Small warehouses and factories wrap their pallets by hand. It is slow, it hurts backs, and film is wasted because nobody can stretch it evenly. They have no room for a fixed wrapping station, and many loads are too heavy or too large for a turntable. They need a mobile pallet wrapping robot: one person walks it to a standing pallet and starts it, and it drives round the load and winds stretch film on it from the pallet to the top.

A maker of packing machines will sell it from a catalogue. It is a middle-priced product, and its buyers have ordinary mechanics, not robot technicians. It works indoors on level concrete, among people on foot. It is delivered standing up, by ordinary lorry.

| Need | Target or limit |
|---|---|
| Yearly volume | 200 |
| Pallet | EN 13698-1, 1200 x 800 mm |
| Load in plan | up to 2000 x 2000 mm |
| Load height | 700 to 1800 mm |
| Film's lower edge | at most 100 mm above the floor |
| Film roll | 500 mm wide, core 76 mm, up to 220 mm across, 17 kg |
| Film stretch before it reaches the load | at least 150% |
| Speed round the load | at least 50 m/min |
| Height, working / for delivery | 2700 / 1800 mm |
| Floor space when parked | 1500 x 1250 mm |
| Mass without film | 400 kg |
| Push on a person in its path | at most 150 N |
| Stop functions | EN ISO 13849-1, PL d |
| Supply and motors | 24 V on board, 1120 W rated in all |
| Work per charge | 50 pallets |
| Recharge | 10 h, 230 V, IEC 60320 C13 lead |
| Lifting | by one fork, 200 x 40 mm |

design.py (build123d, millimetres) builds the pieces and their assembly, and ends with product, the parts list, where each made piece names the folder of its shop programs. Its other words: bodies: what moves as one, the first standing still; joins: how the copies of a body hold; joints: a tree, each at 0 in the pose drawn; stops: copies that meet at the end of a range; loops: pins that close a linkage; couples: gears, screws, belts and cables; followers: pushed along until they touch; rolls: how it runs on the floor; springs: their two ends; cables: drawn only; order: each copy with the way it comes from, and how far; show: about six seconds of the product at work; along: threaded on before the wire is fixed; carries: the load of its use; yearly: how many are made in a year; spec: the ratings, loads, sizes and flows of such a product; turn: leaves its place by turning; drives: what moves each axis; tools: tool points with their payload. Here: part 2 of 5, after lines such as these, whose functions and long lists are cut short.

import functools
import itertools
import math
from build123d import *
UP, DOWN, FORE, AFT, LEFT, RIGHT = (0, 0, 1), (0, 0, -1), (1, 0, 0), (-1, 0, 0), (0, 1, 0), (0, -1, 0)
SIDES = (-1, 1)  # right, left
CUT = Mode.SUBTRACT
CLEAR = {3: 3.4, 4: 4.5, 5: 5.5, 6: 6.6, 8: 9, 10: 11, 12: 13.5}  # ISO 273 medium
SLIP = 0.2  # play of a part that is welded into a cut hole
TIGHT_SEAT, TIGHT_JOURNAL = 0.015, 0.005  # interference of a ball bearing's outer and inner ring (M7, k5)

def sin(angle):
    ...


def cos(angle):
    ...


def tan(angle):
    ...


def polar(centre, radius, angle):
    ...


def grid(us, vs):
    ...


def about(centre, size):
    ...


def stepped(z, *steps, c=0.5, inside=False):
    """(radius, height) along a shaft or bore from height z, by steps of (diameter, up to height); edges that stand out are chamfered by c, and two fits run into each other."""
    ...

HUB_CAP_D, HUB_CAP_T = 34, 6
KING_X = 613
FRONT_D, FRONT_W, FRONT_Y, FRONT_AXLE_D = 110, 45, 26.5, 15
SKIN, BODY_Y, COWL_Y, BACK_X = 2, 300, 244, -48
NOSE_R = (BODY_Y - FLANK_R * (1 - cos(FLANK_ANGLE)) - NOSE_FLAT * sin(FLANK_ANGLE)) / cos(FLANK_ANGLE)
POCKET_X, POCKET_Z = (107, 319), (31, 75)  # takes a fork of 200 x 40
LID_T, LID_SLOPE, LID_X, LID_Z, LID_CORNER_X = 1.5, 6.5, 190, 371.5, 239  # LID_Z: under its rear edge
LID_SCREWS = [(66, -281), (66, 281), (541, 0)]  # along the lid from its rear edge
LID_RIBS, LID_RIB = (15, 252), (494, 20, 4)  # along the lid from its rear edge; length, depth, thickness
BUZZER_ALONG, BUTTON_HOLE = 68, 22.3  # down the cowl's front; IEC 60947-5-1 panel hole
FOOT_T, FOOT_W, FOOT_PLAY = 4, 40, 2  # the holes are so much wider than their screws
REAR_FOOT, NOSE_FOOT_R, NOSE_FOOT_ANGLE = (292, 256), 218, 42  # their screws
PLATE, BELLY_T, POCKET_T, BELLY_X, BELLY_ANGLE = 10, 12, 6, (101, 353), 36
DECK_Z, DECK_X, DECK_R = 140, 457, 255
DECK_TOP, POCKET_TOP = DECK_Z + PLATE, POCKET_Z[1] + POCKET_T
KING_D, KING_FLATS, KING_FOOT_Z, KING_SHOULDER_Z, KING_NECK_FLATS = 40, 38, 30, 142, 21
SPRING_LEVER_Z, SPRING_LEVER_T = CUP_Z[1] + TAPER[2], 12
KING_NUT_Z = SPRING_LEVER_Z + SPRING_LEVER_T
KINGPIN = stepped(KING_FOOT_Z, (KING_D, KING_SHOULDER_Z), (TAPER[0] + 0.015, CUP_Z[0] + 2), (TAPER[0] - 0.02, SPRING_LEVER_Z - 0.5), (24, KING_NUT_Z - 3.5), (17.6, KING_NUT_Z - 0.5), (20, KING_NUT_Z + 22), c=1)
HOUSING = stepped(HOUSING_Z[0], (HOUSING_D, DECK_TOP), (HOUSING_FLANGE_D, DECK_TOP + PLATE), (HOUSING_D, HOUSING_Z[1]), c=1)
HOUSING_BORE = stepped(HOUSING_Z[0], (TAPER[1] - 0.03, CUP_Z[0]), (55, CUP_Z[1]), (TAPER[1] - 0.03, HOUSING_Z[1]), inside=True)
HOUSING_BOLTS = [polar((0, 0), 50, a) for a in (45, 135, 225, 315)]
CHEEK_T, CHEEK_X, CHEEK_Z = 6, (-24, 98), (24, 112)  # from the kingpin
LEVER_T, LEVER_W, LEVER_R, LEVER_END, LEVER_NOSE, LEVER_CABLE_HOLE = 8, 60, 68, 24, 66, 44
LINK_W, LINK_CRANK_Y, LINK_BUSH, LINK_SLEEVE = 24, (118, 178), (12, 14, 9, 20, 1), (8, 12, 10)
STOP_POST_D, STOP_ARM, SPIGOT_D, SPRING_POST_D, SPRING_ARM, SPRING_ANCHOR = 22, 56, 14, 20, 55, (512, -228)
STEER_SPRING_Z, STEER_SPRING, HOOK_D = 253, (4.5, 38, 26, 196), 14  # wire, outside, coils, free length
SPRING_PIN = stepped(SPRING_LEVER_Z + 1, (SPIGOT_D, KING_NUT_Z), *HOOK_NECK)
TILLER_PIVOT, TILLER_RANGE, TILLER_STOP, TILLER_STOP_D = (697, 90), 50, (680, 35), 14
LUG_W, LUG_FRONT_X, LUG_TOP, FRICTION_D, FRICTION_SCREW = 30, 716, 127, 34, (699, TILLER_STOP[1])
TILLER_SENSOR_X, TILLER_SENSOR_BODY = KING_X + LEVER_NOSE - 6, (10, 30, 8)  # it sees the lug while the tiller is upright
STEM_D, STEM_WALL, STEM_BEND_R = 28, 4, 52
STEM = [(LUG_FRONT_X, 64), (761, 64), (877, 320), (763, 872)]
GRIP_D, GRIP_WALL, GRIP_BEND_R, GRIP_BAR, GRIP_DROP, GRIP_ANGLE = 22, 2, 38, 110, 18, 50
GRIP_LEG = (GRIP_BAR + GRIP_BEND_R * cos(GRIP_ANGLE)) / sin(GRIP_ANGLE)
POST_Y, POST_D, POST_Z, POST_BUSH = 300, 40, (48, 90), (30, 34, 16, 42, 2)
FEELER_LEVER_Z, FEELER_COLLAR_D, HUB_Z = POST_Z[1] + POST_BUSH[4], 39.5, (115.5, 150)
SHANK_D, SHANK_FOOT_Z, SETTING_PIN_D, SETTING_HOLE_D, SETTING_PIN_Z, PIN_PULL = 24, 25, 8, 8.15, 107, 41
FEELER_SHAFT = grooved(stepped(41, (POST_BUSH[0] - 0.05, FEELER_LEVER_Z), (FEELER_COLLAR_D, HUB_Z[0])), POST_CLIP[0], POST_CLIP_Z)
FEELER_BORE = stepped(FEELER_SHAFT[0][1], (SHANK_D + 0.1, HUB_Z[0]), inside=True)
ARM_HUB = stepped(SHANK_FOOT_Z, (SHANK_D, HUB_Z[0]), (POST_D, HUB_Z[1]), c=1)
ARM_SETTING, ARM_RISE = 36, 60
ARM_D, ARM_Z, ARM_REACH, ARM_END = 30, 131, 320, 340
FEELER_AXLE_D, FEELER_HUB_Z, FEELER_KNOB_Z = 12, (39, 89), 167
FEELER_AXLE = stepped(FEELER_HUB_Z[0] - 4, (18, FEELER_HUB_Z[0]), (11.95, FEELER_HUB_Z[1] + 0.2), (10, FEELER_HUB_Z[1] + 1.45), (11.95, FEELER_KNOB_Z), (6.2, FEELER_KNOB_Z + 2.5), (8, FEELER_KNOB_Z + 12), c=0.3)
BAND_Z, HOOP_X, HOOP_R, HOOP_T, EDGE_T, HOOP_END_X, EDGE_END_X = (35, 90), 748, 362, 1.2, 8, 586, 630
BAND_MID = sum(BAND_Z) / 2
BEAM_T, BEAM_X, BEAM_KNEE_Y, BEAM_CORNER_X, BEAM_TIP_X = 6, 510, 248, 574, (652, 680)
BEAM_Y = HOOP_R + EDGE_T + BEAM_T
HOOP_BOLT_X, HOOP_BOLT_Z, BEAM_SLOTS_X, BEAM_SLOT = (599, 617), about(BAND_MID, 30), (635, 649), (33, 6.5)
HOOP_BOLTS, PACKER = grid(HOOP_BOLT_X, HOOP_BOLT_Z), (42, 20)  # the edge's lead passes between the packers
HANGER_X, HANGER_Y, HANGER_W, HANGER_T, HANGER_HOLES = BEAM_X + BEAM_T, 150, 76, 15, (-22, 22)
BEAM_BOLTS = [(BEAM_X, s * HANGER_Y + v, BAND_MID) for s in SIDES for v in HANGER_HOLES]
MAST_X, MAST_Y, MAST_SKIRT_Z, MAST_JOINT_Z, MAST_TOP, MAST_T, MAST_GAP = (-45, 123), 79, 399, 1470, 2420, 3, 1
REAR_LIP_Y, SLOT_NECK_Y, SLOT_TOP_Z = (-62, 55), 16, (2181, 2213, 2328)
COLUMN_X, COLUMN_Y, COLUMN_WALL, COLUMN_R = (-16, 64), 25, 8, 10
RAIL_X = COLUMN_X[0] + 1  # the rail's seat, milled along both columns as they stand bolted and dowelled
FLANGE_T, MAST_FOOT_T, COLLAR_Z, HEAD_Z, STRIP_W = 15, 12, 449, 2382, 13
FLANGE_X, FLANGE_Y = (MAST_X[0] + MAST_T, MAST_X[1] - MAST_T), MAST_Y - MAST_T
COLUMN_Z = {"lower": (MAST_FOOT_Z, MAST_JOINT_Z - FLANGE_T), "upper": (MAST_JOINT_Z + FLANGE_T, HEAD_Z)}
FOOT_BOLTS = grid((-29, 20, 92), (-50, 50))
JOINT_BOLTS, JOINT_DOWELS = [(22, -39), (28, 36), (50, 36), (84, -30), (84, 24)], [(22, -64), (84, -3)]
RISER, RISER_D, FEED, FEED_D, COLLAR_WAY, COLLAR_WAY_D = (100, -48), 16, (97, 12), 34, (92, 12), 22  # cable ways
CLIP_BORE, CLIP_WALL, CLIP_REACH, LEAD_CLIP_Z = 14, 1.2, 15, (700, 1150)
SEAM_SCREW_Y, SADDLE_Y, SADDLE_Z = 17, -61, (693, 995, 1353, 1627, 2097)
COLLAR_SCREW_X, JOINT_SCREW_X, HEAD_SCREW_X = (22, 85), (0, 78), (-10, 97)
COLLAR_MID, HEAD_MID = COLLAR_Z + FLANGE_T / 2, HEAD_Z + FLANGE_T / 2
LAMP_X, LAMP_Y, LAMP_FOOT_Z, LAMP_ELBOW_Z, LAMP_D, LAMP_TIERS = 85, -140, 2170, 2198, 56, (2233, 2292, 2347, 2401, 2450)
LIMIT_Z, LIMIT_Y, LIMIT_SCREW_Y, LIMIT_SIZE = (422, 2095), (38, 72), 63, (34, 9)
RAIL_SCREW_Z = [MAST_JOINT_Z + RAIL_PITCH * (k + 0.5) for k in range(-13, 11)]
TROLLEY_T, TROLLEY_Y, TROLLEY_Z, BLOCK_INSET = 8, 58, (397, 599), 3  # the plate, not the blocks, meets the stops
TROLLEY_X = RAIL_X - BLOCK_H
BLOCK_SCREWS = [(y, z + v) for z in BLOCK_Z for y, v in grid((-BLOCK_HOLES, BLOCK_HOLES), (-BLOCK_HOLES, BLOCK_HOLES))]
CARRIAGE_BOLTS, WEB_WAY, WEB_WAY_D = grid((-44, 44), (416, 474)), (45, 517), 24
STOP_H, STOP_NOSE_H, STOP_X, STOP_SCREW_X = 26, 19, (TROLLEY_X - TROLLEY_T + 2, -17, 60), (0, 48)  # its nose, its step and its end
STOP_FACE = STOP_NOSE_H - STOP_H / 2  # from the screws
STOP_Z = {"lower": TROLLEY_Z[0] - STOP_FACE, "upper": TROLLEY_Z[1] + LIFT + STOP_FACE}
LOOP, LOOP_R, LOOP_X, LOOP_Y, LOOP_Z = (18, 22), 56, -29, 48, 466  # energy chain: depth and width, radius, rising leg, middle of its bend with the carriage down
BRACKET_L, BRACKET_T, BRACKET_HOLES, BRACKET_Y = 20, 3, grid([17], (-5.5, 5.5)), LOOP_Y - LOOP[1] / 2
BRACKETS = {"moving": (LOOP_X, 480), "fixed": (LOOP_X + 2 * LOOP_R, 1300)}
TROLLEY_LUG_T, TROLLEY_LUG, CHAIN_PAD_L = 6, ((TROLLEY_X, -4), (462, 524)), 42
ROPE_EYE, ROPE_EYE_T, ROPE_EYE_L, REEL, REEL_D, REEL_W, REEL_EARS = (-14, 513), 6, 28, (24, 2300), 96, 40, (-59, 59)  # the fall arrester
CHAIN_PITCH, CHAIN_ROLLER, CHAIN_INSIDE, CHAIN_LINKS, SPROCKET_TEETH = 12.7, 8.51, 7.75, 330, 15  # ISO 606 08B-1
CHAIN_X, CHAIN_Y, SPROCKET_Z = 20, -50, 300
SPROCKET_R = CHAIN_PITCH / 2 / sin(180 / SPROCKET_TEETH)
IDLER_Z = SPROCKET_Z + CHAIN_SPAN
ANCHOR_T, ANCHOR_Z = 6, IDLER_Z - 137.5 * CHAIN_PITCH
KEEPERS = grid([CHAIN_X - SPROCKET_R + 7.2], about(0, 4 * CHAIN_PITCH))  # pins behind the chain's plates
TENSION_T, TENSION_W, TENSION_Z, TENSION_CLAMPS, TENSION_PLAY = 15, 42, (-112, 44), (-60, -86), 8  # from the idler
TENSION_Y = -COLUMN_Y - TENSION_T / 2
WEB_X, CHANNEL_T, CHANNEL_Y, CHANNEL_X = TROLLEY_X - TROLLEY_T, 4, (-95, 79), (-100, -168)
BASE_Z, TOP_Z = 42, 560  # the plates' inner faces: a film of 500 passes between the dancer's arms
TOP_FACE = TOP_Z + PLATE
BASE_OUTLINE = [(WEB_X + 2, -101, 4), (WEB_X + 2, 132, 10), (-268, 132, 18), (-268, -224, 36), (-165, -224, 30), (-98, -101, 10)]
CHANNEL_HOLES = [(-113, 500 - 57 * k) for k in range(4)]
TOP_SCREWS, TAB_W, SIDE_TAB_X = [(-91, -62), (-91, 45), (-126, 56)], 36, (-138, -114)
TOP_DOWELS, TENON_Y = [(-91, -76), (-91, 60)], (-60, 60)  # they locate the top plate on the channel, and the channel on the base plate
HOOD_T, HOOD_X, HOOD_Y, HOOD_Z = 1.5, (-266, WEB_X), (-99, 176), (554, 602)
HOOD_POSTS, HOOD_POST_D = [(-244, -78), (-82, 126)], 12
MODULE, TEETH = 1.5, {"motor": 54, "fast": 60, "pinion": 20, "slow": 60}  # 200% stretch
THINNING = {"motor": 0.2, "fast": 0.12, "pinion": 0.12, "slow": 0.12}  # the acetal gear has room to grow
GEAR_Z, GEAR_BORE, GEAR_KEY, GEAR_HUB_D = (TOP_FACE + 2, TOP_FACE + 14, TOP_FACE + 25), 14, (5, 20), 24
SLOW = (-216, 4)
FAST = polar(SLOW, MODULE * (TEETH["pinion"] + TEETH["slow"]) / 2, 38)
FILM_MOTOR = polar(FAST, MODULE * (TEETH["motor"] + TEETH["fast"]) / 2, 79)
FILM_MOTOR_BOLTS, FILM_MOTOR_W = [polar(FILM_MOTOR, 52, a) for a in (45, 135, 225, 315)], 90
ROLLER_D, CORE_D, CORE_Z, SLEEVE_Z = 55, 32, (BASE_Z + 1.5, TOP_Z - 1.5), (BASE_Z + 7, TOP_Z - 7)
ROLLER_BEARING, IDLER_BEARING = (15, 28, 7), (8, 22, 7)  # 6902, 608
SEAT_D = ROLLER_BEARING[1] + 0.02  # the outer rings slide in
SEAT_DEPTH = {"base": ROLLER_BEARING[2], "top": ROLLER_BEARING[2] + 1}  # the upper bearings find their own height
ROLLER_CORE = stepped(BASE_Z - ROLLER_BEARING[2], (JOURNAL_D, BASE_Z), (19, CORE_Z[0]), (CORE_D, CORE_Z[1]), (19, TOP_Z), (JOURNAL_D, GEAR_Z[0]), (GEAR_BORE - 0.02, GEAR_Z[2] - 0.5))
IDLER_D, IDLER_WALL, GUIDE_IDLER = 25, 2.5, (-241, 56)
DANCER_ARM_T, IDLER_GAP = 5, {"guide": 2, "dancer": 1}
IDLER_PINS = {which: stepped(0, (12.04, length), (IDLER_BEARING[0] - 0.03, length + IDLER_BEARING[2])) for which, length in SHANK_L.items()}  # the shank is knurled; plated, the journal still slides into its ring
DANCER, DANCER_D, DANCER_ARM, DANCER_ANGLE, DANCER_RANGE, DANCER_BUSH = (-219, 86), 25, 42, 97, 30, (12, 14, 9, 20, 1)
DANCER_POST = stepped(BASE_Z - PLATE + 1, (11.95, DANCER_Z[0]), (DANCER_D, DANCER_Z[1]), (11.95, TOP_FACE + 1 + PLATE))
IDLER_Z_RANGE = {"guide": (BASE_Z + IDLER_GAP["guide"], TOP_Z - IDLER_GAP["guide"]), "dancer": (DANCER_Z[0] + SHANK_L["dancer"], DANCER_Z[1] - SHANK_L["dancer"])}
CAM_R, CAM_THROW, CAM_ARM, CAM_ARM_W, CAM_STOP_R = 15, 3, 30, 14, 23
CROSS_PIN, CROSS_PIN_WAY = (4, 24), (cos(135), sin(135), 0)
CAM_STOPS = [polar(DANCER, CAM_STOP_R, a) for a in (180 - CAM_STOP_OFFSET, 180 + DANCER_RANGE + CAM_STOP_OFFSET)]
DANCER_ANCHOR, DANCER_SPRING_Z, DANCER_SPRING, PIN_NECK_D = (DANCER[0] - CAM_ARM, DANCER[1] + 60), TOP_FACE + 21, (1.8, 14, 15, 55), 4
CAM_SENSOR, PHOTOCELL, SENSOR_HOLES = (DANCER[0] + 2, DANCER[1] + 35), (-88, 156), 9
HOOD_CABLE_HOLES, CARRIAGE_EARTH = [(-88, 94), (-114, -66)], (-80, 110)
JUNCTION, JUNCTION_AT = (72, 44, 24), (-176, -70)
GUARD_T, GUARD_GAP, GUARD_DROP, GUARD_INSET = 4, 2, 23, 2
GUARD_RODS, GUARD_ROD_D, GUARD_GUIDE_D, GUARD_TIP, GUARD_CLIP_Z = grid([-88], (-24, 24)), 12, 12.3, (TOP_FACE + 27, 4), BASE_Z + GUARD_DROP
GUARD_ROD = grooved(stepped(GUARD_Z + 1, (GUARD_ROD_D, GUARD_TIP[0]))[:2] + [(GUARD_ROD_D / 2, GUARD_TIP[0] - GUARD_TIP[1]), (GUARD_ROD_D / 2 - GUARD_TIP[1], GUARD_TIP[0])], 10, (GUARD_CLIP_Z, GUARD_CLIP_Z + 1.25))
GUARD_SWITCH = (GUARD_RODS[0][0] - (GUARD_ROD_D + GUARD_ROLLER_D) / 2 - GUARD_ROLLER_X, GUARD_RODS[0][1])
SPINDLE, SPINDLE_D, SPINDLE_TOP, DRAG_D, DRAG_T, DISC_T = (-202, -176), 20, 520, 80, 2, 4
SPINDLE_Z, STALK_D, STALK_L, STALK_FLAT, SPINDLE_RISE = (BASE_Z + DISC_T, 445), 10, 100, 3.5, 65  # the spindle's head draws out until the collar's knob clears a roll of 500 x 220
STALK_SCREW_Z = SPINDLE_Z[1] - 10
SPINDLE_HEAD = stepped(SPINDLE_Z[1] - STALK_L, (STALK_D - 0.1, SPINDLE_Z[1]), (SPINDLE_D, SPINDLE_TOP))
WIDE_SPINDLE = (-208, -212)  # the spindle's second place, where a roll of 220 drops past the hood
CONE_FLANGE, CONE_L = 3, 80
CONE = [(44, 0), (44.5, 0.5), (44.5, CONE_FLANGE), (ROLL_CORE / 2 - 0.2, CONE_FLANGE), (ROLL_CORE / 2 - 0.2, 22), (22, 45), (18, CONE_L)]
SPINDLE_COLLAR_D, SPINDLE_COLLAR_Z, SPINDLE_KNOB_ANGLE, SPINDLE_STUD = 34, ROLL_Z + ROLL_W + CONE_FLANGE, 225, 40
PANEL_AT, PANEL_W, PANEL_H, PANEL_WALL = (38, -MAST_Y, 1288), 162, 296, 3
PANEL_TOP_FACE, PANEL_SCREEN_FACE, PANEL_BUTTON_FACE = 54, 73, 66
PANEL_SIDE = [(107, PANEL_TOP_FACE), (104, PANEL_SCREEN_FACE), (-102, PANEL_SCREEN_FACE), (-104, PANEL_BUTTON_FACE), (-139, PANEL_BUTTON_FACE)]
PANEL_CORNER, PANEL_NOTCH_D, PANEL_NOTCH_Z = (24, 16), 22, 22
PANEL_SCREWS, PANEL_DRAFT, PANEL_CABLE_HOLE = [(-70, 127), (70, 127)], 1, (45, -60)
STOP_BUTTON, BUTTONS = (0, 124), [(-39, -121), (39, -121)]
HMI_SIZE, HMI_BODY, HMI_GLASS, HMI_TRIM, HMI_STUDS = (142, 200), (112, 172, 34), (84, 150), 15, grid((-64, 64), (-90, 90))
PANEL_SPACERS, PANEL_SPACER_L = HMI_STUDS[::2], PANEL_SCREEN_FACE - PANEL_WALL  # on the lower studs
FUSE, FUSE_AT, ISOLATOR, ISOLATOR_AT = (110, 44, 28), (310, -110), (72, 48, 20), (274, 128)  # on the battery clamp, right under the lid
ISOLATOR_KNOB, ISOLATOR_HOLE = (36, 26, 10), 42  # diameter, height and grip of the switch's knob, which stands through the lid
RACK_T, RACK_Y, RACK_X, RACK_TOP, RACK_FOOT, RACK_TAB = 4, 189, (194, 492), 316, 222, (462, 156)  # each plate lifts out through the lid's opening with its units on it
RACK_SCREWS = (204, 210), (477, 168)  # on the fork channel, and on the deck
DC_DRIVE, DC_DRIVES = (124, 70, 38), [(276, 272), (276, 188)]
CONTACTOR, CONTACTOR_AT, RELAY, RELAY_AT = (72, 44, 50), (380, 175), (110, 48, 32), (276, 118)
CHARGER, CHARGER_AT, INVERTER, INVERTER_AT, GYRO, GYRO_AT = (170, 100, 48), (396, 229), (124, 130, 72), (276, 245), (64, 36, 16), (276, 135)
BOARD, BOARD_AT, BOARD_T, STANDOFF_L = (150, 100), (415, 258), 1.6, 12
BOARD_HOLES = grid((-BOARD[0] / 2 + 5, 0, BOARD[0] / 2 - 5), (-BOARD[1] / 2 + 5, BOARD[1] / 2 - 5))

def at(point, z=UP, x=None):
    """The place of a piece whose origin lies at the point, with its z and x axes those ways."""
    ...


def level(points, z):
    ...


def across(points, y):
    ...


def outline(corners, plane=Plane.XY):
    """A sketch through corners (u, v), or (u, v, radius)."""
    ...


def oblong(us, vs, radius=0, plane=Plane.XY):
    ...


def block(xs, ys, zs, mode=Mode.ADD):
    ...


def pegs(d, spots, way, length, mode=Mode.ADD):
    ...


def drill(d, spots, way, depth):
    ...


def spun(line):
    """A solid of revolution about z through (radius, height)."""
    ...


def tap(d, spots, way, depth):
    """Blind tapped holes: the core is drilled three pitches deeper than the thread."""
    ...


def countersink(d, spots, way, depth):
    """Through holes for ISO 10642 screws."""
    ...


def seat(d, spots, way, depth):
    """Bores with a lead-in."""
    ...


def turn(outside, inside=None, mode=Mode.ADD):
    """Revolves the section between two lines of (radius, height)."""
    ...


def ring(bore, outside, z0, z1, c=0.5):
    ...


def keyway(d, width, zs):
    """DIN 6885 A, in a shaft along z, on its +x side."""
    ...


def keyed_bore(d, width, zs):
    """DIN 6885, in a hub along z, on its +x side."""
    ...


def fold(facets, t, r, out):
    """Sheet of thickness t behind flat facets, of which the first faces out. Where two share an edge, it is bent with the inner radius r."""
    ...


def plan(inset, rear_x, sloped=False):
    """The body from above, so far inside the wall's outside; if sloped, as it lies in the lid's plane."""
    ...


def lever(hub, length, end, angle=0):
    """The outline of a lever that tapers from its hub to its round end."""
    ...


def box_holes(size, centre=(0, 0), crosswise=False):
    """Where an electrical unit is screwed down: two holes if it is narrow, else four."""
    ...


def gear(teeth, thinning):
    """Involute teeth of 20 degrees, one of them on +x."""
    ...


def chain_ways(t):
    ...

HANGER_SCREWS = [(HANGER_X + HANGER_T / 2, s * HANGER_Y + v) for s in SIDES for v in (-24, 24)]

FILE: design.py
def make_nose_foot():
    with BuildPart() as foot:
        extrude(oblong((NOSE_FOOT_R - 14, NOSE_R + 10), about(0, FOOT_W), 6), FOOT_T, UP)
        pegs(2 * (NOSE_R - SKIN - 0.05), [(0, 0, 0)], UP, FOOT_T, Mode.INTERSECT)
        drill(8 + FOOT_PLAY, [(NOSE_FOOT_R, 0, 0)], UP, FOOT_T)
    return foot.part


def make_lid():
    corner = (LID_CORNER_X - LID_X) / cos(LID_SLOPE)
    with BuildPart() as lid:
        extrude(plan(0, LID_CORNER_X, True), LID_T, UP)
        extrude(outline([(0, -COWL_Y), (corner, -BODY_Y), (corner, BODY_Y), (0, COWL_Y)]), LID_T, UP)
        drill(CLEAR[5], level(LID_SCREWS, 0), UP, LID_T)
        drill(ISOLATOR_HOLE, level([((ISOLATOR_AT[0] - LID_X) / cos(LID_SLOPE), ISOLATOR_AT[1])], 0), UP, LID_T)
    return lid.part


def make_lid_rib():
    half, depth, t = LID_RIB[0] / 2, LID_RIB[1], LID_RIB[2]
    with BuildPart() as rib:
        extrude(outline([(-half, 0), (-half, -8), (60 - half, -depth), (half - 60, -depth), (half, -8), (half, 0)]), t, UP)
    return rib.part


def make_hub_cap():
    with BuildPart() as cap:
        turn(stepped(0, (HUB_CAP_D, HUB_CAP_T), c=1))
        countersink(8, [(0, 0, HUB_CAP_T)], DOWN, HUB_CAP_T)
    return cap.part


# Steering


def make_kingpin_housing():
    with BuildPart() as housing:
        turn(HOUSING, HOUSING_BORE)
        drill(CLEAR[8], level(HOUSING_BOLTS, DECK_TOP), UP, PLATE)
    return housing.part


def make_kingpin():
    with BuildPart() as pin:
        turn(KINGPIN)
        for s in SIDES:
            block(about(0, KING_D), (s * KING_FLATS / 2, s * KING_D), (0, CHEEK_Z[1]), CUT)
            block(about(0, KING_D), (s * KING_NECK_FLATS / 2, s * KING_D), (SPRING_LEVER_Z - 0.5, KING_NUT_Z), CUT)
        drill(FRONT_AXLE_D, [(0, -KING_D, FRONT_D / 2)], LEFT, 2 * KING_D)
    return pin.part


def make_steering_cheek():
    with BuildPart() as cheek:
        extrude(outline([(CHEEK_X[0], KING_FOOT_Z + 4, 8), (40, KING_FOOT_Z + 4), (50, CHEEK_Z[0], 8), (CHEEK_X[1], CHEEK_Z[0], 5), (CHEEK_X[1], CHEEK_Z[1], 8), (CHEEK_X[0], CHEEK_Z[1])]), CHEEK_T, UP)
        for d, (x, z) in ((FRONT_AXLE_D + 0.5, (KING_X, FRONT_D / 2)), (10.2, TILLER_PIVOT), (CLEAR[8], TILLER_STOP), (8, FRICTION_SCREW)):
            drill(d, [(x - KING_X, z, 0)], UP, CHEEK_T)
    return cheek.part


def make_steering_lever():
    with BuildPart() as plate:
        extrude(lever(LEVER_W, LEVER_R, LEVER_END, 180), LEVER_T, UP)
        extrude(oblong((0, LEVER_NOSE), about(0, LEVER_W)), LEVER_T, UP)
        drill(KING_D + SLIP, [(0, 0, 0)], UP, LEVER_T)
        drill(16, [(LEVER_CABLE_HOLE, 0, 0)], UP, LEVER_T)  # cable way
        drill(8, [(-LEVER_R, 0, 0)], UP, LEVER_T)
        drill(3, level(sensor_holes((TILLER_SENSOR_X - KING_X, 0)), 0), UP, LEVER_T)
    return plate.part


FRONT_AXLE_L = 2 * (KING_FLATS / 2 + CHEEK_T + FRONT_W + 3) - 1


def make_front_axle():
    with BuildPart() as axle:
        turn(stepped(0, (FRONT_AXLE_D - 0.03, FRONT_AXLE_L)))
        tap(8, [(0, 0, 0)], UP, 18)
        tap(8, [(0, 0, FRONT_AXLE_L)], DOWN, 18)
    return axle.part


def make_spring_lever():
    with BuildPart() as plate:
        extrude(lever(46, SPRING_ARM, 32, 180), SPRING_LEVER_T, UP)
        with BuildSketch():
            Circle(12 + SLIP / 2)
            Rectangle(30, KING_NECK_FLATS + SLIP, mode=Mode.INTERSECT)
        extrude(amount=SPRING_LEVER_T, mode=CUT)
        drill(SPIGOT_D + SLIP, [(-SPRING_ARM, 0, 0)], UP, SPRING_LEVER_T)
    return plate.part


def make_spring_pin():
    with BuildPart() as pin:
        turn(SPRING_PIN)
    return pin.part


def coil(spring, length, eyes=False):
    """The coils are drawn as a tube; the length of a tension spring is taken to the wire's middle in its eyes."""
    wire, outside = spring[:2]
    radius = (outside - wire) / 2
    with BuildPart() as tube:
        ring(outside - 2 * wire, outside, 1.4 * radius * eyes, length - 1.4 * radius * eyes, 0)
        if eyes:
            with Locations((0, 0, radius), (0, 0, length - radius)):
                Torus(radius, wire / 2, rotation=(90, 0, 0))
            block(about(0, 2 * outside), about(0, 2 * outside), (0, length), Mode.INTERSECT)
    return tube.part


STEER_HOOK = (KING_X - SPRING_ARM, 0)
STEER_SPRING_L = math.dist(STEER_HOOK, SPRING_ANCHOR) + HOOK_D + STEER_SPRING[0]


def make_steering_spring():
    return coil(STEER_SPRING, STEER_SPRING_L, eyes=True)


LINK_Z = CHEEK_Z[1] + LEVER_T + LINK_BUSH[4], FEELER_LEVER_Z + LEVER_T + LINK_BUSH[4]


def make_tie_link():
    run = [(-LINK_W / 2 - 2, LINK_Z[0]), (LINK_CRANK_Y[0], LINK_Z[0]), (LINK_CRANK_Y[1], LINK_Z[1]), (POST_Y + LINK_W / 2 + 2, LINK_Z[1])]
    with BuildPart() as link:
        fold([[(-LINK_W / 2, *a), (LINK_W / 2, *a), (LINK_W / 2, *b), (-LINK_W / 2, *b)] for a, b in zip(run, run[1:])], LEVER_T, 10, DOWN)
        fillet([e for group in (0, -1) for e in link.edges().filter_by(Axis.Z).group_by(Axis.Y)[group]], 8)
        seat(LINK_BUSH[1], [(0, 0, LINK_Z[0]), (0, POST_Y, LINK_Z[1])], UP, LEVER_T)
    return link.part


# Tiller

STEM_WAYS = [math.degrees(math.atan2(b[1] - a[1], b[0] - a[0])) for a, b in zip(STEM, STEM[1:])]
LUG = [(KING_X + LEVER_NOSE, LUG_TOP, 2), (KING_X + LEVER_NOSE, 48, 6), (LUG_FRONT_X, 48), (LUG_FRONT_X, 104, 10), (LUG_FRONT_X - 20, LUG_TOP, 4)]


def make_tiller_lug():
    with BuildPart() as lug:
        extrude(outline(LUG), LUG_W, UP)
        drill(10.1, level([TILLER_PIVOT], 0), UP, LUG_W)
        drill(14, [(LUG_FRONT_X, STEM[0][1], LUG_W / 2)], AFT, 50)  # cable way
    return lug.part


def make_tiller_stem():
    with BuildPart() as stem:
        with BuildLine(Plane.XZ) as path:
            FilletPolyline(*STEM, radius=STEM_BEND_R)
        with BuildSketch(Plane(origin=across(STEM, 0)[0], z_dir=FORE)):
            Circle(STEM_D / 2)
            Circle(STEM_D / 2 - STEM_WALL, mode=CUT)
        sweep(path=path.line)
    return stem.part


def make_grip_half():
    """The stem's axis is y; the top bar runs along x."""
    knuckle = polar((GRIP_BAR, -GRIP_BEND_R), GRIP_BEND_R, -GRIP_ANGLE)
    with BuildPart() as grip:
        with BuildLine() as path:
            Line((0, 0), (GRIP_BAR, 0))
            TangentArc((GRIP_BAR, 0), knuckle, tangent=(1, 0))
            Line(knuckle, polar(knuckle, GRIP_LEG, 270 - GRIP_ANGLE))
        with BuildSketch(Plane.YZ):
            Circle(GRIP_D / 2)
            Circle(GRIP_D / 2 - GRIP_WALL, mode=CUT)
        sweep(path=path.line)
        drill(STEM_D, [(0, GRIP_D, 0)], RIGHT, 250)  # both ends are coped to the stem
    return grip.part


FRICTION_T = (KING_FLATS - LUG_W) / 2


def make_friction_washer():
    """The end of a screw in the cheek stands in its tail, so that it doesn't turn with the lug."""
    tail = math.dist(TILLER_PIVOT, FRICTION_SCREW)
    with BuildPart() as washer:
        extrude(lever(FRICTION_D, tail, 18), FRICTION_T, UP)
        drill(10.2, [(0, 0, 0)], UP, FRICTION_T)
        drill(CLEAR[8], [(tail, 0, 0)], UP, FRICTION_T)
    return washer.part


def make_tiller_stop():
    with BuildPart() as pin:
        turn(stepped(0, (TILLER_STOP_D, KING_FLATS)))
        drill(8, [(0, 0, 0)], UP, KING_FLATS)
    return pin.part


# Feeler


def setting_hole(z, angle):
    way = Vector(cos(angle), sin(angle))
    drill(SETTING_HOLE_D, [Vector(0, 0, z) - way * POST_D], way, 2 * POST_D)


def make_feeler_shaft():
    with BuildPart() as shaft:
        turn(FEELER_SHAFT, FEELER_BORE)
        setting_hole(SETTING_PIN_Z, 0)
    return shaft.part


def make_feeler_lever():
    with BuildPart() as plate:
        extrude(lever(56, LEVER_R, LEVER_END, 180), LEVER_T, UP)
        drill(FEELER_COLLAR_D + SLIP, [(0, 0, 0)], UP, LEVER_T)
        drill(8, [(-LEVER_R, 0, 0)], UP, LEVER_T)
    return plate.part


def make_arm_hub():
    with BuildPart() as hub:
        turn(ARM_HUB)
        setting_hole(SETTING_PIN_Z, 0)  # for travel
        setting_hole(SETTING_PIN_Z - ARM_RISE, ARM_SETTING)  # for work
    return hub.part


def make_feeler_arm():
    with BuildPart() as arm:
        pegs(ARM_D, [(0, 0, 0)], LEFT, ARM_END)
        drill(POST_D, [(0, 0, -ARM_D)], UP, 2 * ARM_D)
        drill(FEELER_AXLE_D, [(0, ARM_REACH, -ARM_D)], UP, 2 * ARM_D)
        drill(8, [(0, ARM_END, 0)], RIGHT, ARM_END - ARM_REACH)
    return arm.part


def make_feeler_axle():
    with BuildPart() as axle:
        turn(FEELER_AXLE)
    return axle.part


# Bumper

BEAM_SLANT = math.degrees(math.atan2(BAND_Z[1] - BAND_Z[0], BEAM_TIP_X[1] - BEAM_TIP_X[0]))


def make_bumper_beam():
    upright = lambda a, b: level([a, b], BAND_Z[0]) + level([b, a], BAND_Z[1])
    with BuildPart() as beam:
        fold([upright((BEAM_X, -BEAM_KNEE_Y), (BEAM_X, BEAM_KNEE_Y)),
              *[upright((BEAM_X, s * BEAM_KNEE_Y), (BEAM_CORNER_X, s * BEAM_Y)) for s in SIDES],
              *[across([(BEAM_CORNER_X, BAND_Z[0]), *zip(BEAM_TIP_X, BAND_Z), (BEAM_CORNER_X, BAND_Z[1])], s * BEAM_Y) for s in SIDES]], BEAM_T, 8, AFT)
        with BuildSketch(Plane.XZ):
            with Locations(*HOOP_BOLTS):
                Circle(CLEAR[6] / 2)
            with Locations(*grid(BEAM_SLOTS_X, [BAND_MID])):
                SlotOverall(*BEAM_SLOT, BEAM_SLANT)
        extrude(amount=BEAM_Y, both=True, mode=CUT)
        drill(CLEAR[10], BEAM_BOLTS, FORE, BEAM_T)
    return beam.part


def band(inside, t, end):
    with BuildSketch(Plane.XY.offset(BAND_Z[0])) as strip:
        with Locations((HOOP_X - 100, 0)):
            SlotCenterToCenter(200, 2 * (inside + t))
            SlotCenterToCenter(200, 2 * inside, mode=CUT)
        add(oblong((0, end), (-400, 400)), mode=CUT)
    return strip.sketch


def make_bumper_hoop():
    with BuildPart() as hoop:
        extrude(band(HOOP_R - HOOP_T, HOOP_T, HOOP_END_X), BAND_Z[1] - BAND_Z[0], UP)
        drill(CLEAR[6], across(HOOP_BOLTS, -BEAM_Y), LEFT, 2 * BEAM_Y)
    return hoop.part


def make_hoop_packer():
    with BuildPart() as packer:
        extrude(oblong(about(0, PACKER[0]), about(0, PACKER[1]), 2), EDGE_T, UP)
        drill(CLEAR[6], [(x - sum(HOOP_BOLT_X) / 2, 0, 0) for x in HOOP_BOLT_X], UP, EDGE_T)
    return packer.part


def make_bumper_hanger():
    with BuildPart() as hanger:
        extrude(outline([(-HANGER_W / 2, BAND_Z[0] + 5, 10), (HANGER_W / 2, BAND_Z[0] + 5, 10), (HANGER_W / 2, DECK_Z), (-HANGER_W / 2, DECK_Z)]), HANGER_T, UP)
        drill(10, level(grid(HANGER_HOLES, [BAND_MID]), 0), UP, HANGER_T)
        tap(8, [(y - HANGER_Y, DECK_Z, HANGER_T / 2) for _, y in HANGER_SCREWS[2:]], RIGHT, 18)
    return hanger.part


# Mast: two columns with welded flanges inside folded sections


def column(which):
    z0, z1 = COLUMN_Z[which]
    with BuildPart() as tube:
        with BuildSketch(Plane.XY.offset(z0)):
            with Locations((sum(COLUMN_X) / 2, 0)):
                RectangleRounded(COLUMN_X[1] - COLUMN_X[0], 2 * COLUMN_Y, COLUMN_R)
            offset(amount=-COLUMN_WALL, mode=CUT)
        extrude(amount=z1 - z0)
        block((COLUMN_X[0], RAIL_X), (-COLUMN_Y, COLUMN_Y), (z0, z1), CUT)
        drill(8, [(COLUMN_X[0], 0, z) for z in RAIL_SCREW_Z if z0 < z < z1], FORE, COLUMN_WALL)
        drill(8, across(grid(STOP_SCREW_X, [STOP_Z[which]]), COLUMN_Y), RIGHT, COLUMN_WALL)
        if which == "lower":
            drill(4, [(COLUMN_X[1], 0, z) for z in LEAD_CLIP_Z], AFT, COLUMN_WALL)
        else:
            drill(8, [(CHAIN_X, -COLUMN_Y, IDLER_Z + z) for z in TENSION_CLAMPS], LEFT, COLUMN_WALL)
            drill(8, [(REEL[0], COLUMN_Y, REEL[1] + z) for z in REEL_EARS], RIGHT, COLUMN_WALL)
    return tube.part


def make_lower_column():
    return column("lower")


def make_upper_column():
    return column("upper")


def flange(t):
    extrude(oblong(FLANGE_X, (-FLANGE_Y, FLANGE_Y), 5), t, UP)


def edge_taps(side_x, front_y, through):
    """For the sections' screws; those in a narrow strip go through it."""
    for s, x in itertools.product(SIDES, side_x):
        if through(s, x):
            drill(5, [(x, s * FLANGE_Y, FLANGE_T / 2)], (0, -s, 0), STRIP_W)
        else:
            tap(5, [(x, s * FLANGE_Y, FLANGE_T / 2)], (0, -s, 0), 12)
    for y in front_y:
        if through(0, y):
            drill(5, [(FLANGE_X[1], y, FLANGE_T / 2)], AFT, STRIP_W)
        else:
            tap(5, [(FLANGE_X[1], y, FLANGE_T / 2)], AFT, 12)


def make_mast_foot():
    with BuildPart() as foot:
        flange(MAST_FOOT_T)
        chain_ways(MAST_FOOT_T)
        drill(FEED_D, level([FEED], 0), UP, MAST_FOOT_T)
        drill(CLEAR[10], level(FOOT_BOLTS, 0), UP, MAST_FOOT_T)
    return foot.part


def make_mast_collar():
    back, strip, front = FLANGE_X[0] - 1, FLANGE_Y - STRIP_W, FLANGE_X[1] - STRIP_W
    with BuildPart() as collar:
        flange(FLANGE_T)
        extrude(outline([(back, -strip), (front, -strip, 4), (front, -COLUMN_Y, 4), (COLUMN_X[1], COLUMN_R - COLUMN_Y), (COLUMN_X[1], COLUMN_Y - COLUMN_R), (front, COLUMN_Y, 4), (front, strip, 4), (back, strip)]), FLANGE_T, UP, mode=CUT)
        drill(COLLAR_WAY_D, level([COLLAR_WAY], 0), UP, FLANGE_T)
        edge_taps(COLLAR_SCREW_X, (-57, -SEAM_SCREW_Y, SEAM_SCREW_Y), lambda s, v: s or v < -COLUMN_Y)
    return collar.part


def make_joint_flange():
    back, strip = FLANGE_X[0] - 1, FLANGE_Y - STRIP_W
    with BuildPart() as plate:
        flange(FLANGE_T)
        extrude(outline([(back, -strip), (5, -strip, 4), (5, -37, 4), (RAIL_X + 1, -37), (RAIL_X + 1, 28), (16, 28, 6), (16, 45, 4), (102, 45, 6), (102, strip, 6), (back, strip)]), FLANGE_T, UP, mode=CUT)
        chain_ways(FLANGE_T)
        drill(RISER_D, level([RISER], 0), UP, FLANGE_T)
        drill(CLEAR[8], level(JOINT_BOLTS, 0), UP, FLANGE_T)
        seat(8, level(JOINT_DOWELS, 0), UP, FLANGE_T)
        edge_taps(JOINT_SCREW_X, (-SEAM_SCREW_Y, SEAM_SCREW_Y), lambda s, v: s > 0 or s and v < 5)
    return plate.part


def make_mast_head():
    with BuildPart() as head:
        flange(FLANGE_T)
        drill(CLEAR[8], [(CHAIN_X, TENSION_Y, 0)], UP, FLANGE_T)
        edge_taps(HEAD_SCREW_X, (-SEAM_SCREW_Y, SEAM_SCREW_Y), lambda s, v: False)
    return head.part


SECTION_Z = {"lower": (MAST_SKIRT_Z, MAST_JOINT_Z - MAST_GAP), "upper": (MAST_JOINT_Z + MAST_GAP, MAST_TOP)}


def section_screws(which, side):
    """Those in the side as (x, z), and those in the front as (y, z)."""
    if which == "lower":
        rows = (COLLAR_MID, MAST_JOINT_Z - FLANGE_T / 2)
        return grid(COLLAR_SCREW_X, rows[:1]) + grid(JOINT_SCREW_X, rows[1:]), grid([side * SEAM_SCREW_Y], rows) + [(-57, COLLAR_MID)] * (side < 0)
    return grid(HEAD_SCREW_X, [HEAD_MID]), grid([side * SEAM_SCREW_Y], (MAST_JOINT_Z + FLANGE_T / 2, HEAD_MID))


def on_panel(points):
    return [(PANEL_AT[0] + u, PANEL_AT[2] + v) for u, v in points]


def mast_section(which, side):
    z0, z1 = SECTION_Z[which]
    edge, lip, seam = side * MAST_Y, REAR_LIP_Y[side > 0], side * MAST_GAP / 2
    rear = [(edge, z0), (lip, z0), (lip, z1), (edge, z1)]
    if (which, side) == ("upper", 1):
        shut = REAR_LIP_Y[0] + MAST_GAP
        rear[2:3] = [(lip, SLOT_TOP_Z[0]), (SLOT_NECK_Y, SLOT_TOP_Z[1]), (SLOT_NECK_Y, SLOT_TOP_Z[2]), (shut, SLOT_TOP_Z[2]), (shut, z1)]
    in_side, in_front = section_screws(which, side)
    with BuildPart() as section:
        fold([across([(MAST_X[0], z0), (MAST_X[1], z0), (MAST_X[1], z1), (MAST_X[0], z1)], edge),
              [(MAST_X[1], y, z) for y, z in ((edge, z0), (seam, z0), (seam, z1), (edge, z1))], [(MAST_X[0], y, z) for y, z in rear]], MAST_T, MAST_T, (0, side, 0))
        drill(CLEAR[6], across(in_side, edge), (0, -side, 0), MAST_T)  # M5, with play for the welded flanges
        drill(CLEAR[6], [(MAST_X[1], y, z) for y, z in in_front], AFT, MAST_T)
        if side > 0:
            drill(3, [(MAST_X[0], LIMIT_SCREW_Y, LIMIT_Z[which == "upper"] + v) for v in (-SENSOR_HOLES, SENSOR_HOLES)], FORE, MAST_T)
        else:
            drill(CLEAR[4], [(MAST_X[1], SADDLE_Y, z) for z in SADDLE_Z if z0 < z < z1], AFT, MAST_T)
        if (which, side) == ("lower", -1):
            drill(6.4, across(on_panel(PANEL_SCREWS), edge), LEFT, MAST_T)  # M5 clinch nuts
            drill(CLEAR[4], across(on_panel(PANEL_SPACERS), edge), LEFT, MAST_T)
            drill(20, across(on_panel([PANEL_CABLE_HOLE]), edge), LEFT, MAST_T)  # cable way
        if (which, side) == ("upper", -1):
            drill(BUTTON_HOLE, [(LAMP_X, edge, LAMP_FOOT_Z)], LEFT, MAST_T)
    return section.part


def make_lower_section():
    return mast_section("lower", -1)


def make_upper_section():
    return mast_section("upper", -1)


def make_lower_cover():
    return mast_section("lower", 1)


def make_upper_cover():
    return mast_section("upper", 1)


# Lift


def make_lift_stop():
    """Its nose reaches past the runner block's end cap to the trolley plate."""
    (nose, step, end), half = STOP_X, STOP_H / 2
    with BuildPart() as stop:
        extrude(outline([(nose, -half, 2), (end, -half, 2), (end, half, 2), (step + half - STOP_FACE, half), (step, STOP_FACE, 4), (nose, STOP_FACE)]), PLATE, UP)
        drill(CLEAR[8], level(grid(STOP_SCREW_X, [0]), 0), UP, PLATE)
    return stop.part


def make_chain_pad():
    """It carries the energy chain's fixed bracket; the origin is that bracket's."""
    with BuildPart() as pad:
        extrude(oblong((LOOP[0] / 2, LOOP[0] / 2 + CHAIN_PAD_L), about(0, BRACKET_L + 6), 2), BRACKET_Y - COLUMN_Y, UP)
        drill(4, level(BRACKET_HOLES, 0), UP, BRACKET_Y - COLUMN_Y)
    return pad.part


def make_tension_plate():
    with BuildPart() as plate:
        extrude(oblong(about(0, TENSION_W), TENSION_Z, 6), TENSION_T, UP)
        with BuildSketch():
            with Locations((0, sum(TENSION_CLAMPS) / 2)):
                SlotCenterToCenter(TENSION_CLAMPS[0] - TENSION_CLAMPS[1] + 2 * TENSION_PLAY, CLEAR[10], 90)
        extrude(amount=TENSION_T, mode=CUT)
        drill(12, [(0, 0, 0)], UP, TENSION_T)
        tap(8, [(0, TENSION_Z[1], TENSION_T / 2)], RIGHT, 26)
    return plate.part


def make_trolley_plate():
    with BuildPart() as plate:
        extrude(oblong((-TROLLEY_Y, TROLLEY_Y), TROLLEY_Z, 6), TROLLEY_T, UP)
        countersink(8, level(BLOCK_SCREWS, 0), UP, TROLLEY_T)
        drill(8, level(CARRIAGE_BOLTS, 0), UP, TROLLEY_T)
        extrude(oblong((BRACKET_Y + 1, TROLLEY_Y + 9), about(WEB_WAY[1], WEB_WAY_D), 4), TROLLEY_T, UP, mode=CUT)  # cable way
    return plate.part


def make_trolley_lug():
    """It takes the energy chain's moving bracket and the fall arrester's rope."""
    x, z = BRACKETS["moving"]
    with BuildPart() as lug:
        extrude(oblong(*TROLLEY_LUG), TROLLEY_LUG_T, UP)
        fillet(lug.edges().filter_by(Axis.Z).group_by(Axis.X)[-1], 6)
        drill(4, [(x + u, z + v, 0) for u, v in BRACKET_HOLES], UP, TROLLEY_LUG_T)
        drill(8, level([ROPE_EYE], 0), UP, TROLLEY_LUG_T)
    return lug.part

def make_chain_anchor():
    """Five teeth reach between the rollers of the chain's rear run."""
    run, tooth = CHAIN_X - SPROCKET_R, CHAIN_PITCH - CHAIN_ROLLER - 0.3
    teeth = [(x, k * CHAIN_PITCH + s * tooth / 2) for k in range(-2, 3) for x, s in ((run - 5, -1), (run + 11, -1), (run + 11, 1), (run - 5, 1))]
    with BuildPart() as anchor:
        extrude(outline([(TROLLEY_X, -38), (run - 5, -34, 3), *teeth, (run - 5, 34, 3), (TROLLEY_X, 38)]), ANCHOR_T, UP)
        drill(2, level(KEEPERS, 0), UP, ANCHOR_T)
    return anchor.part


# Carriage


def make_carriage_channel():
    (right, left), (short, long) = CHANNEL_Y, CHANNEL_X
    with BuildPart() as channel:
        fold([[(WEB_X, y, z) for y, z in ((right, BASE_Z), (left, BASE_Z), (left, TOP_Z), (right, TOP_Z))],
              across([(WEB_X, BASE_Z), (short, BASE_Z), (short, TOP_Z - 9), (WEB_X, TOP_Z - 9)], right),
              across([(WEB_X, BASE_Z), (long, BASE_Z), (long, TOP_Z), (WEB_X, TOP_Z)], left),
              level([(WEB_X, right + 10), (WEB_X - TAB_W, right + 10), (WEB_X - TAB_W, left - 10), (WEB_X, left - 10)], TOP_Z),
              level([(SIDE_TAB_X[0], left), (SIDE_TAB_X[0], left - TAB_W), (SIDE_TAB_X[1], left - TAB_W), (SIDE_TAB_X[1], left)], TOP_Z)], CHANNEL_T, CHANNEL_T, FORE)
        block((WEB_X - CHANNEL_T, WEB_X), TENON_Y, (BASE_Z - PLATE + 2, BASE_Z))
        drill(14, across(CHANNEL_HOLES, left), RIGHT, CHANNEL_T)
        drill(WEB_WAY_D, [(WEB_X, *WEB_WAY)], AFT, CHANNEL_T)
        drill(GUARD_ROD_D + 3, level(GUARD_RODS, TOP_Z), DOWN, CHANNEL_T)
        drill(6, level(TOP_DOWELS, TOP_Z), DOWN, CHANNEL_T)
        drill(CLEAR[8], [(WEB_X, y, z) for y, z in CARRIAGE_BOLTS], AFT, CHANNEL_T)
        drill(CLEAR[6], level(TOP_SCREWS, TOP_Z), DOWN, CHANNEL_T)
    return channel.part


def roller_seats(face, way, depth):
    """Bearing pockets and reamed holes, the same in both plates."""
    seat(SEAT_D, level([FAST, SLOW], face), way, depth)
    drill(23, level([FAST, SLOW], face), way, PLATE)
    seat(12, level([GUIDE_IDLER], PLATE - face), UP if way == DOWN else DOWN, PLATE)
    seat(DANCER_BUSH[1], level([DANCER], face), way, PLATE)
    seat(GUARD_GUIDE_D, level(GUARD_RODS, 0), UP, PLATE)


def make_base_plate():
    with BuildPart() as plate:
        extrude(outline(BASE_OUTLINE), PLATE, UP)
        roller_seats(PLATE, DOWN, SEAT_DEPTH["base"])
        block((WEB_X - CHANNEL_T, WEB_X + 2), about(0, TENON_Y[1] - TENON_Y[0] + SLIP), (0, PLATE), CUT)
        drill(CLEAR[10], level([SPINDLE, WIDE_SPINDLE], 0), UP, PLATE)
    return plate.part


def make_guard_plate():
    with BuildPart() as plate:
        extrude(offset(outline(BASE_OUTLINE), -GUARD_INSET, mode=Mode.PRIVATE), GUARD_T, UP)
        drill(22, level([SPINDLE], 0), UP, GUARD_T)
        with BuildSketch():
            with Locations((WIDE_SPINDLE[0], WIDE_SPINDLE[1] - 11)):
                SlotCenterToCenter(22, 22, 90)
        extrude(amount=GUARD_T, mode=CUT)
        drill(GUARD_ROD_D + SLIP, level(GUARD_RODS, 0), UP, GUARD_T)
    return plate.part


def make_guard_rod():
    with BuildPart() as rod:
        turn(GUARD_ROD)
    return rod.part


def sensor_holes(centre):
    return [(centre[0], centre[1] + v) for v in (-SENSOR_HOLES, SENSOR_HOLES)]


def make_top_plate():
    with BuildPart() as plate:
        extrude(oblong((HOOD_X[0] + 3, HOOD_X[1] - 3), (HOOD_Y[0] + 3, HOOD_Y[1] - 3), 5), PLATE, UP)
        roller_seats(0, UP, SEAT_DEPTH["top"])
        drill(32.4, level([FILM_MOTOR], 0), UP, PLATE)
        drill(16, level(HOOD_CABLE_HOLES, 0), UP, PLATE)
        drill(CLEAR[6], level(TOP_SCREWS + FILM_MOTOR_BOLTS + HOOD_POSTS, 0), UP, PLATE)
        seat(6, level([*CAM_STOPS, DANCER_ANCHOR, *TOP_DOWELS], PLATE), DOWN, PLATE)
        drill(4, level(sensor_holes(CAM_SENSOR) + sensor_holes(PHOTOCELL) + sensor_holes(GUARD_SWITCH) + box_holes(JUNCTION, JUNCTION_AT), 0), UP, PLATE)
        drill(5, level([CARRIAGE_EARTH], 0), UP, PLATE)
    return plate.part


def make_hood():
    (x0, x1), (y0, y1), (low, top), gap = HOOD_X, HOOD_Y, HOOD_Z, HOOD_T + 0.2
    with BuildPart() as hood:
        fold([level([(x0, y0), (x1, y0), (x1, y1), (x0, y1)], top),
              *[across([(x0, top), (x1, top), (x1, low), (x0, low)], y) for y in HOOD_Y],
              *[[(x, y, z) for y, z in ((y0 + gap, top), (y1 - gap, top), (y1 - gap, edge), (y0 + gap, edge))] for x, edge in zip(HOOD_X, (low, TOP_Z + 1))]], HOOD_T, HOOD_T, UP)
    return hood.part


def make_hood_post():
    with BuildPart() as post:
        turn(stepped(TOP_FACE, (HOOD_POST_D, HOOD_Z[1] - HOOD_T)))
        tap(6, [(0, 0, TOP_FACE)], UP, 14)
    return post.part


GEAR_KEY_Z = about((GEAR_Z[0] + GEAR_Z[2]) / 2 - 0.25, GEAR_KEY[1])


def make_roller_core():
    with BuildPart() as core:
        turn(ROLLER_CORE)
        keyway(GEAR_BORE, GEAR_KEY[0], GEAR_KEY_Z)
        tap(5, [(0, 0, ROLLER_CORE[-1][1])], DOWN, 13)
    return core.part


def make_roller_sleeve():
    with BuildPart() as sleeve:
        turn(stepped(SLEEVE_Z[0], (ROLLER_D, SLEEVE_Z[1]), c=1), [(CORE_D / 2, z) for z in SLEEVE_Z])
    return sleeve.part


GEAR_FACES = {"motor": GEAR_Z[1:], "fast": GEAR_Z[1:], "pinion": GEAR_Z[:2], "slow": (GEAR_Z[0], GEAR_Z[1] - 1)}
GEAR_LENGTHS = {"motor": GEAR_Z[::2], "fast": GEAR_Z[1:], "pinion": GEAR_Z[:2], "slow": GEAR_Z[::2]}


def stretch_gear(which):
    (z0, z1), (low, high) = GEAR_FACES[which], GEAR_LENGTHS[which]
    with BuildPart() as wheel:
        extrude(Pos(0, 0, z0) * gear(TEETH[which], THINNING[which]), z1 - z0, UP)
        pegs(GEAR_HUB_D, [(0, 0, low)], UP, high - low)
        keyed_bore(GEAR_BORE, GEAR_KEY[0], (low, high))
        turn(stepped(low, (GEAR_BORE, high), c=0.3, inside=True), mode=CUT)
    return wheel.part


def make_motor_gear():
    return stretch_gear("motor")


def make_fast_gear():
    return stretch_gear("fast")


def make_stretch_pinion():
    return stretch_gear("pinion")


def make_slow_gear():
    return stretch_gear("slow")


def idler_bore(which):
    (z0, z1), (_, seat, width) = IDLER_Z_RANGE[which], IDLER_BEARING
    return stepped(z0, (seat - TIGHT_SEAT, z0 + width), (IDLER_D - 2 * IDLER_WALL, z1 - width), (seat - TIGHT_SEAT, z1), c=0.3, inside=True)


def idler(which):
    z0, z1 = IDLER_Z_RANGE[which]
    with BuildPart() as tube:
        turn(stepped(z0, (IDLER_D, z1), c=0.3), idler_bore(which))
    return tube.part


def make_guide_roller():
    return idler("guide")


def make_dancer_roller():
    return idler("dancer")


def bearing_pin(which):
    with BuildPart() as pin:
        turn(IDLER_PINS[which])
    return pin.part


def make_idler_pin():
    return bearing_pin("guide")


def make_dancer_pin():
    return bearing_pin("dancer")


def cross_pin_hole(z):
    drill(CROSS_PIN[0], [Vector(0, 0, z) - Vector(CROSS_PIN_WAY) * CAM_ARM], CROSS_PIN_WAY, 2 * CAM_ARM)


def make_dancer_post():
    with BuildPart() as post:
        turn(DANCER_POST)
        cross_pin_hole(TOP_FACE + 1 + PLATE / 2)
    return post.part


def make_dancer_arm():
    with BuildPart() as arm:
        extrude(lever(DANCER_D + 14, DANCER_ARM, 24), DANCER_ARM_T, UP)
        drill(DANCER_D + SLIP, [(0, 0, 0)], UP, DANCER_ARM_T)
        seat(12, [(DANCER_ARM, 0, 0)], UP, DANCER_ARM_T)
    return arm.part


def make_dancer_cam():
    with BuildPart() as cam:
        pegs(2 * CAM_R, [(-CAM_THROW, 0, 0)], UP, PLATE)
        extrude(oblong((-CAM_ARM - CAM_ARM_W / 2, 0), about(0, CAM_ARM_W), 5), PLATE, UP)
        seat(12, [(0, 0, 0)], UP, PLATE)
        seat(6, [(-CAM_ARM, 0, PLATE)], DOWN, PLATE)
        cross_pin_hole(PLATE / 2)
    return cam.part


DANCER_HOOK = (DANCER[0] - CAM_ARM, DANCER[1])
DANCER_SPRING_L = math.dist(DANCER_HOOK, DANCER_ANCHOR) + PIN_NECK_D + DANCER_SPRING[0]


def make_dancer_spring():
    return coil(DANCER_SPRING, DANCER_SPRING_L, eyes=True)


def make_film_spindle():
    with BuildPart() as spindle:
        turn(stepped(SPINDLE_Z[0], (SPINDLE_D, SPINDLE_Z[1])))
        tap(10, [(0, 0, SPINDLE_Z[0])], UP, 24)
        add(at((0, 0, SPINDLE_Z[1]), DOWN) * spun([(0, 0), (STALK_D / 2, 0), (STALK_D / 2, STALK_L + 2), (0, STALK_L + 2 + STALK_D / 2 / tan(59))]), mode=CUT)
        drill(6, [(0, 0, STALK_SCREW_Z)], FORE, SPINDLE_D)
    return spindle.part


STALK_FLAT_Z = (STALK_SCREW_Z - SPINDLE_RISE - 3, STALK_SCREW_Z + 5)


def make_spindle_head():
    """The set screw bears on its flat, whose end stops it."""
    with BuildPart() as head:
        turn(SPINDLE_HEAD)
        block((STALK_FLAT, STALK_D), about(0, STALK_D), STALK_FLAT_Z, CUT)
    return head.part


def make_drag_disc():
    with BuildPart() as disc:
        ring(CLEAR[10], DRAG_D, 0, DISC_T, 0)
    return disc.part


def make_film_cone():
    with BuildPart() as cone:
        turn(CONE, stepped(0, (SPINDLE_D + 0.4, CONE_L), inside=True))
    return cone.part


SPINDLE_KNOB_Z = (SPINDLE_COLLAR_Z + SPINDLE_TOP) / 2


def make_spindle_collar():
    with BuildPart() as collar:
        ring(SPINDLE_D + 0.2, SPINDLE_COLLAR_D, SPINDLE_COLLAR_Z, SPINDLE_TOP)
        drill(8, [(0, 0, SPINDLE_KNOB_Z)], FORE, SPINDLE_COLLAR_D)
    return collar.part


# Panel and electrics


def creased(solid, edge):
    first, second = (face.normal_at(edge @ 0.5) for face in solid.faces() if edge in face.edges())
    return first.get_angle(second) > 5


def panel_body(wall):
    """The housing as a solid, so far inside its outer faces."""
    w, h, (dx, dy) = PANEL_W / 2, PANEL_H / 2, PANEL_CORNER
    grown = lambda sketch, amount: offset(sketch, amount, kind=Kind.INTERSECTION) if amount else sketch
    rim = grown(outline([(-w, h, 8), (-w, dy - h, 8), (dx - w, -h, 8), (w - dx, -h, 8), (w, dy - h, 8), (w, h, 8)]), -wall)
    side = grown(outline([(h + 9, -9), (h + 9, PANEL_TOP_FACE), *PANEL_SIDE, (-h - 9, 42), (-h - 9, -9)], Plane.YZ), -wall)
    bevels = grown(outline([(-w - 5, -9), (w + 5, -9), (w + 5, PANEL_SCREEN_FACE - 20), (w - 9, PANEL_SCREEN_FACE + 1), (0, PANEL_SCREEN_FACE + 9), (9 - w, PANEL_SCREEN_FACE + 1), (-w - 5, PANEL_SCREEN_FACE - 20)], Plane.XZ), -wall)
    with BuildPart() as body:
        extrude(rim, PANEL_SCREEN_FACE, UP, taper=PANEL_DRAFT)
        extrude(side, PANEL_W, both=True, mode=Mode.INTERSECT)
        extrude(bevels, PANEL_H, both=True, mode=Mode.INTERSECT)
        with BuildSketch(Plane.XY.offset(PANEL_NOTCH_Z - wall)):
            with Locations(*[(x + math.copysign(15, x), y + 15) for x, y in PANEL_SCREWS]):
                RectangleRounded(30 + PANEL_NOTCH_D + 2 * wall, 30 + PANEL_NOTCH_D + 2 * wall, PANEL_NOTCH_D / 2 + wall)
        extrude(amount=PANEL_TOP_FACE, taper=-PANEL_DRAFT, mode=CUT)
        fillet(body.edges().filter_by(lambda edge: edge.center().Z > 1 and creased(body.part, edge)), 1 if wall else 2)
    return body.part


def make_panel_housing():
    outside, inside = panel_body(0), panel_body(PANEL_WALL)
    lean = PANEL_NOTCH_Z * tan(PANEL_DRAFT)
    post = lambda foot, top: [Pos(*spot) * Solid.make_cone(foot, top, PANEL_NOTCH_Z) for spot in PANEL_SCREWS]
    with BuildPart() as housing:
        add(outside)
        add(inside, mode=CUT)
        add(post(5, 5 + lean))
        add(post(CLEAR[5] / 2 + lean, CLEAR[5] / 2), mode=CUT)
        drill(BUTTON_HOLE, level([STOP_BUTTON, *BUTTONS], 40), UP, 40)
        drill(CLEAR[4], level(HMI_STUDS, 60), UP, 20)
        extrude(oblong(about(0, HMI_BODY[0] + 2), about(0, HMI_BODY[1] + 2), 2, Plane.XY.offset(60)), 20, UP, mode=CUT)
    return housing.part


RACK_UNITS = {-1: [(DC_DRIVE, DC_DRIVES[0]), (DC_DRIVE, DC_DRIVES[1]), (CONTACTOR, CONTACTOR_AT), (RELAY, RELAY_AT)], 1: [(CHARGER, CHARGER_AT, True), (INVERTER, INVERTER_AT), (GYRO, GYRO_AT)]}
RACK_HOLES = {side: [hole for unit in units for hole in box_holes(*unit)] for side, units in RACK_UNITS.items()}
STANDOFFS = [(BOARD_AT[0] + u, BOARD_AT[1] + v) for u, v in BOARD_HOLES]


def rack(side):
    """It stands on a foot on the fork channel, and on a tab on the deck."""
    (back, front), (tab_x, tab_y), y = RACK_X, RACK_TAB, side * RACK_Y
    floor, foot_end, neck = POCKET_TOP + RACK_T, POCKET_X[1] - 4, (DECK_X - 5, DECK_TOP + 16)
    with BuildPart() as plate:
        fold([across([(back, floor), (foot_end, floor), (neck[0], DECK_Z - 5), neck, (tab_x, neck[1]), (tab_x, RACK_TOP), (back, RACK_TOP)], y),
              level([(back, y), (foot_end, y), (foot_end, side * RACK_FOOT), (back, side * RACK_FOOT)], floor)], RACK_T, RACK_T, (0, side, 0))
        fold([across([(tab_x, DECK_TOP), (front, DECK_TOP), (front, RACK_TOP), (tab_x, RACK_TOP)], y),
              level([(tab_x, y), (front, y), (front, side * tab_y), (tab_x, side * tab_y)], DECK_TOP)], RACK_T, RACK_T, (0, side, 0))
        drill(CLEAR[6], [(u, side * v, z + RACK_T) for (u, v), z in zip(RACK_SCREWS, (POCKET_TOP, DECK_TOP))], DOWN, RACK_T)
        drill(4, across(RACK_HOLES[side], side * RACK_Y), (0, -side, 0), RACK_T)
        if side < 0:
            drill(4.2, across(STANDOFFS, -RACK_Y), LEFT, RACK_T)
    return plate.part


def make_drive_plate():
    return rack(-1)


def make_charger_plate():
    return rack(1)


def make_control_board():
    with BuildPart() as board:
        extrude(oblong(about(0, BOARD[0]), about(0, BOARD[1])), BOARD_T, UP)
        drill(3.2, level(BOARD_HOLES, 0), UP, BOARD_T)
    return board.part


# Standard parts

CAP_HEAD = {3: 5.5, 4: 7, 5: 8.5, 6: 10, 8: 13, 10: 16}  # ISO 4762
BUTTON_HEAD = {3: (5.7, 1.65), 4: (7.6, 2.2), 5: (9.5, 2.75), 6: (10.5, 3.3), 8: (14, 4.4), 10: (17.5, 5.5)}  # ISO 7380
HEX_HEAD = {8: (13, 5.3), 10: (16, 6.4), 12: (18, 7.5)}  # ISO 4017
SLOTTED_PIN = {2: (0.4, 0.45), 4: (0.8, 0.75)}  # ISO 8752: wall, tapered end
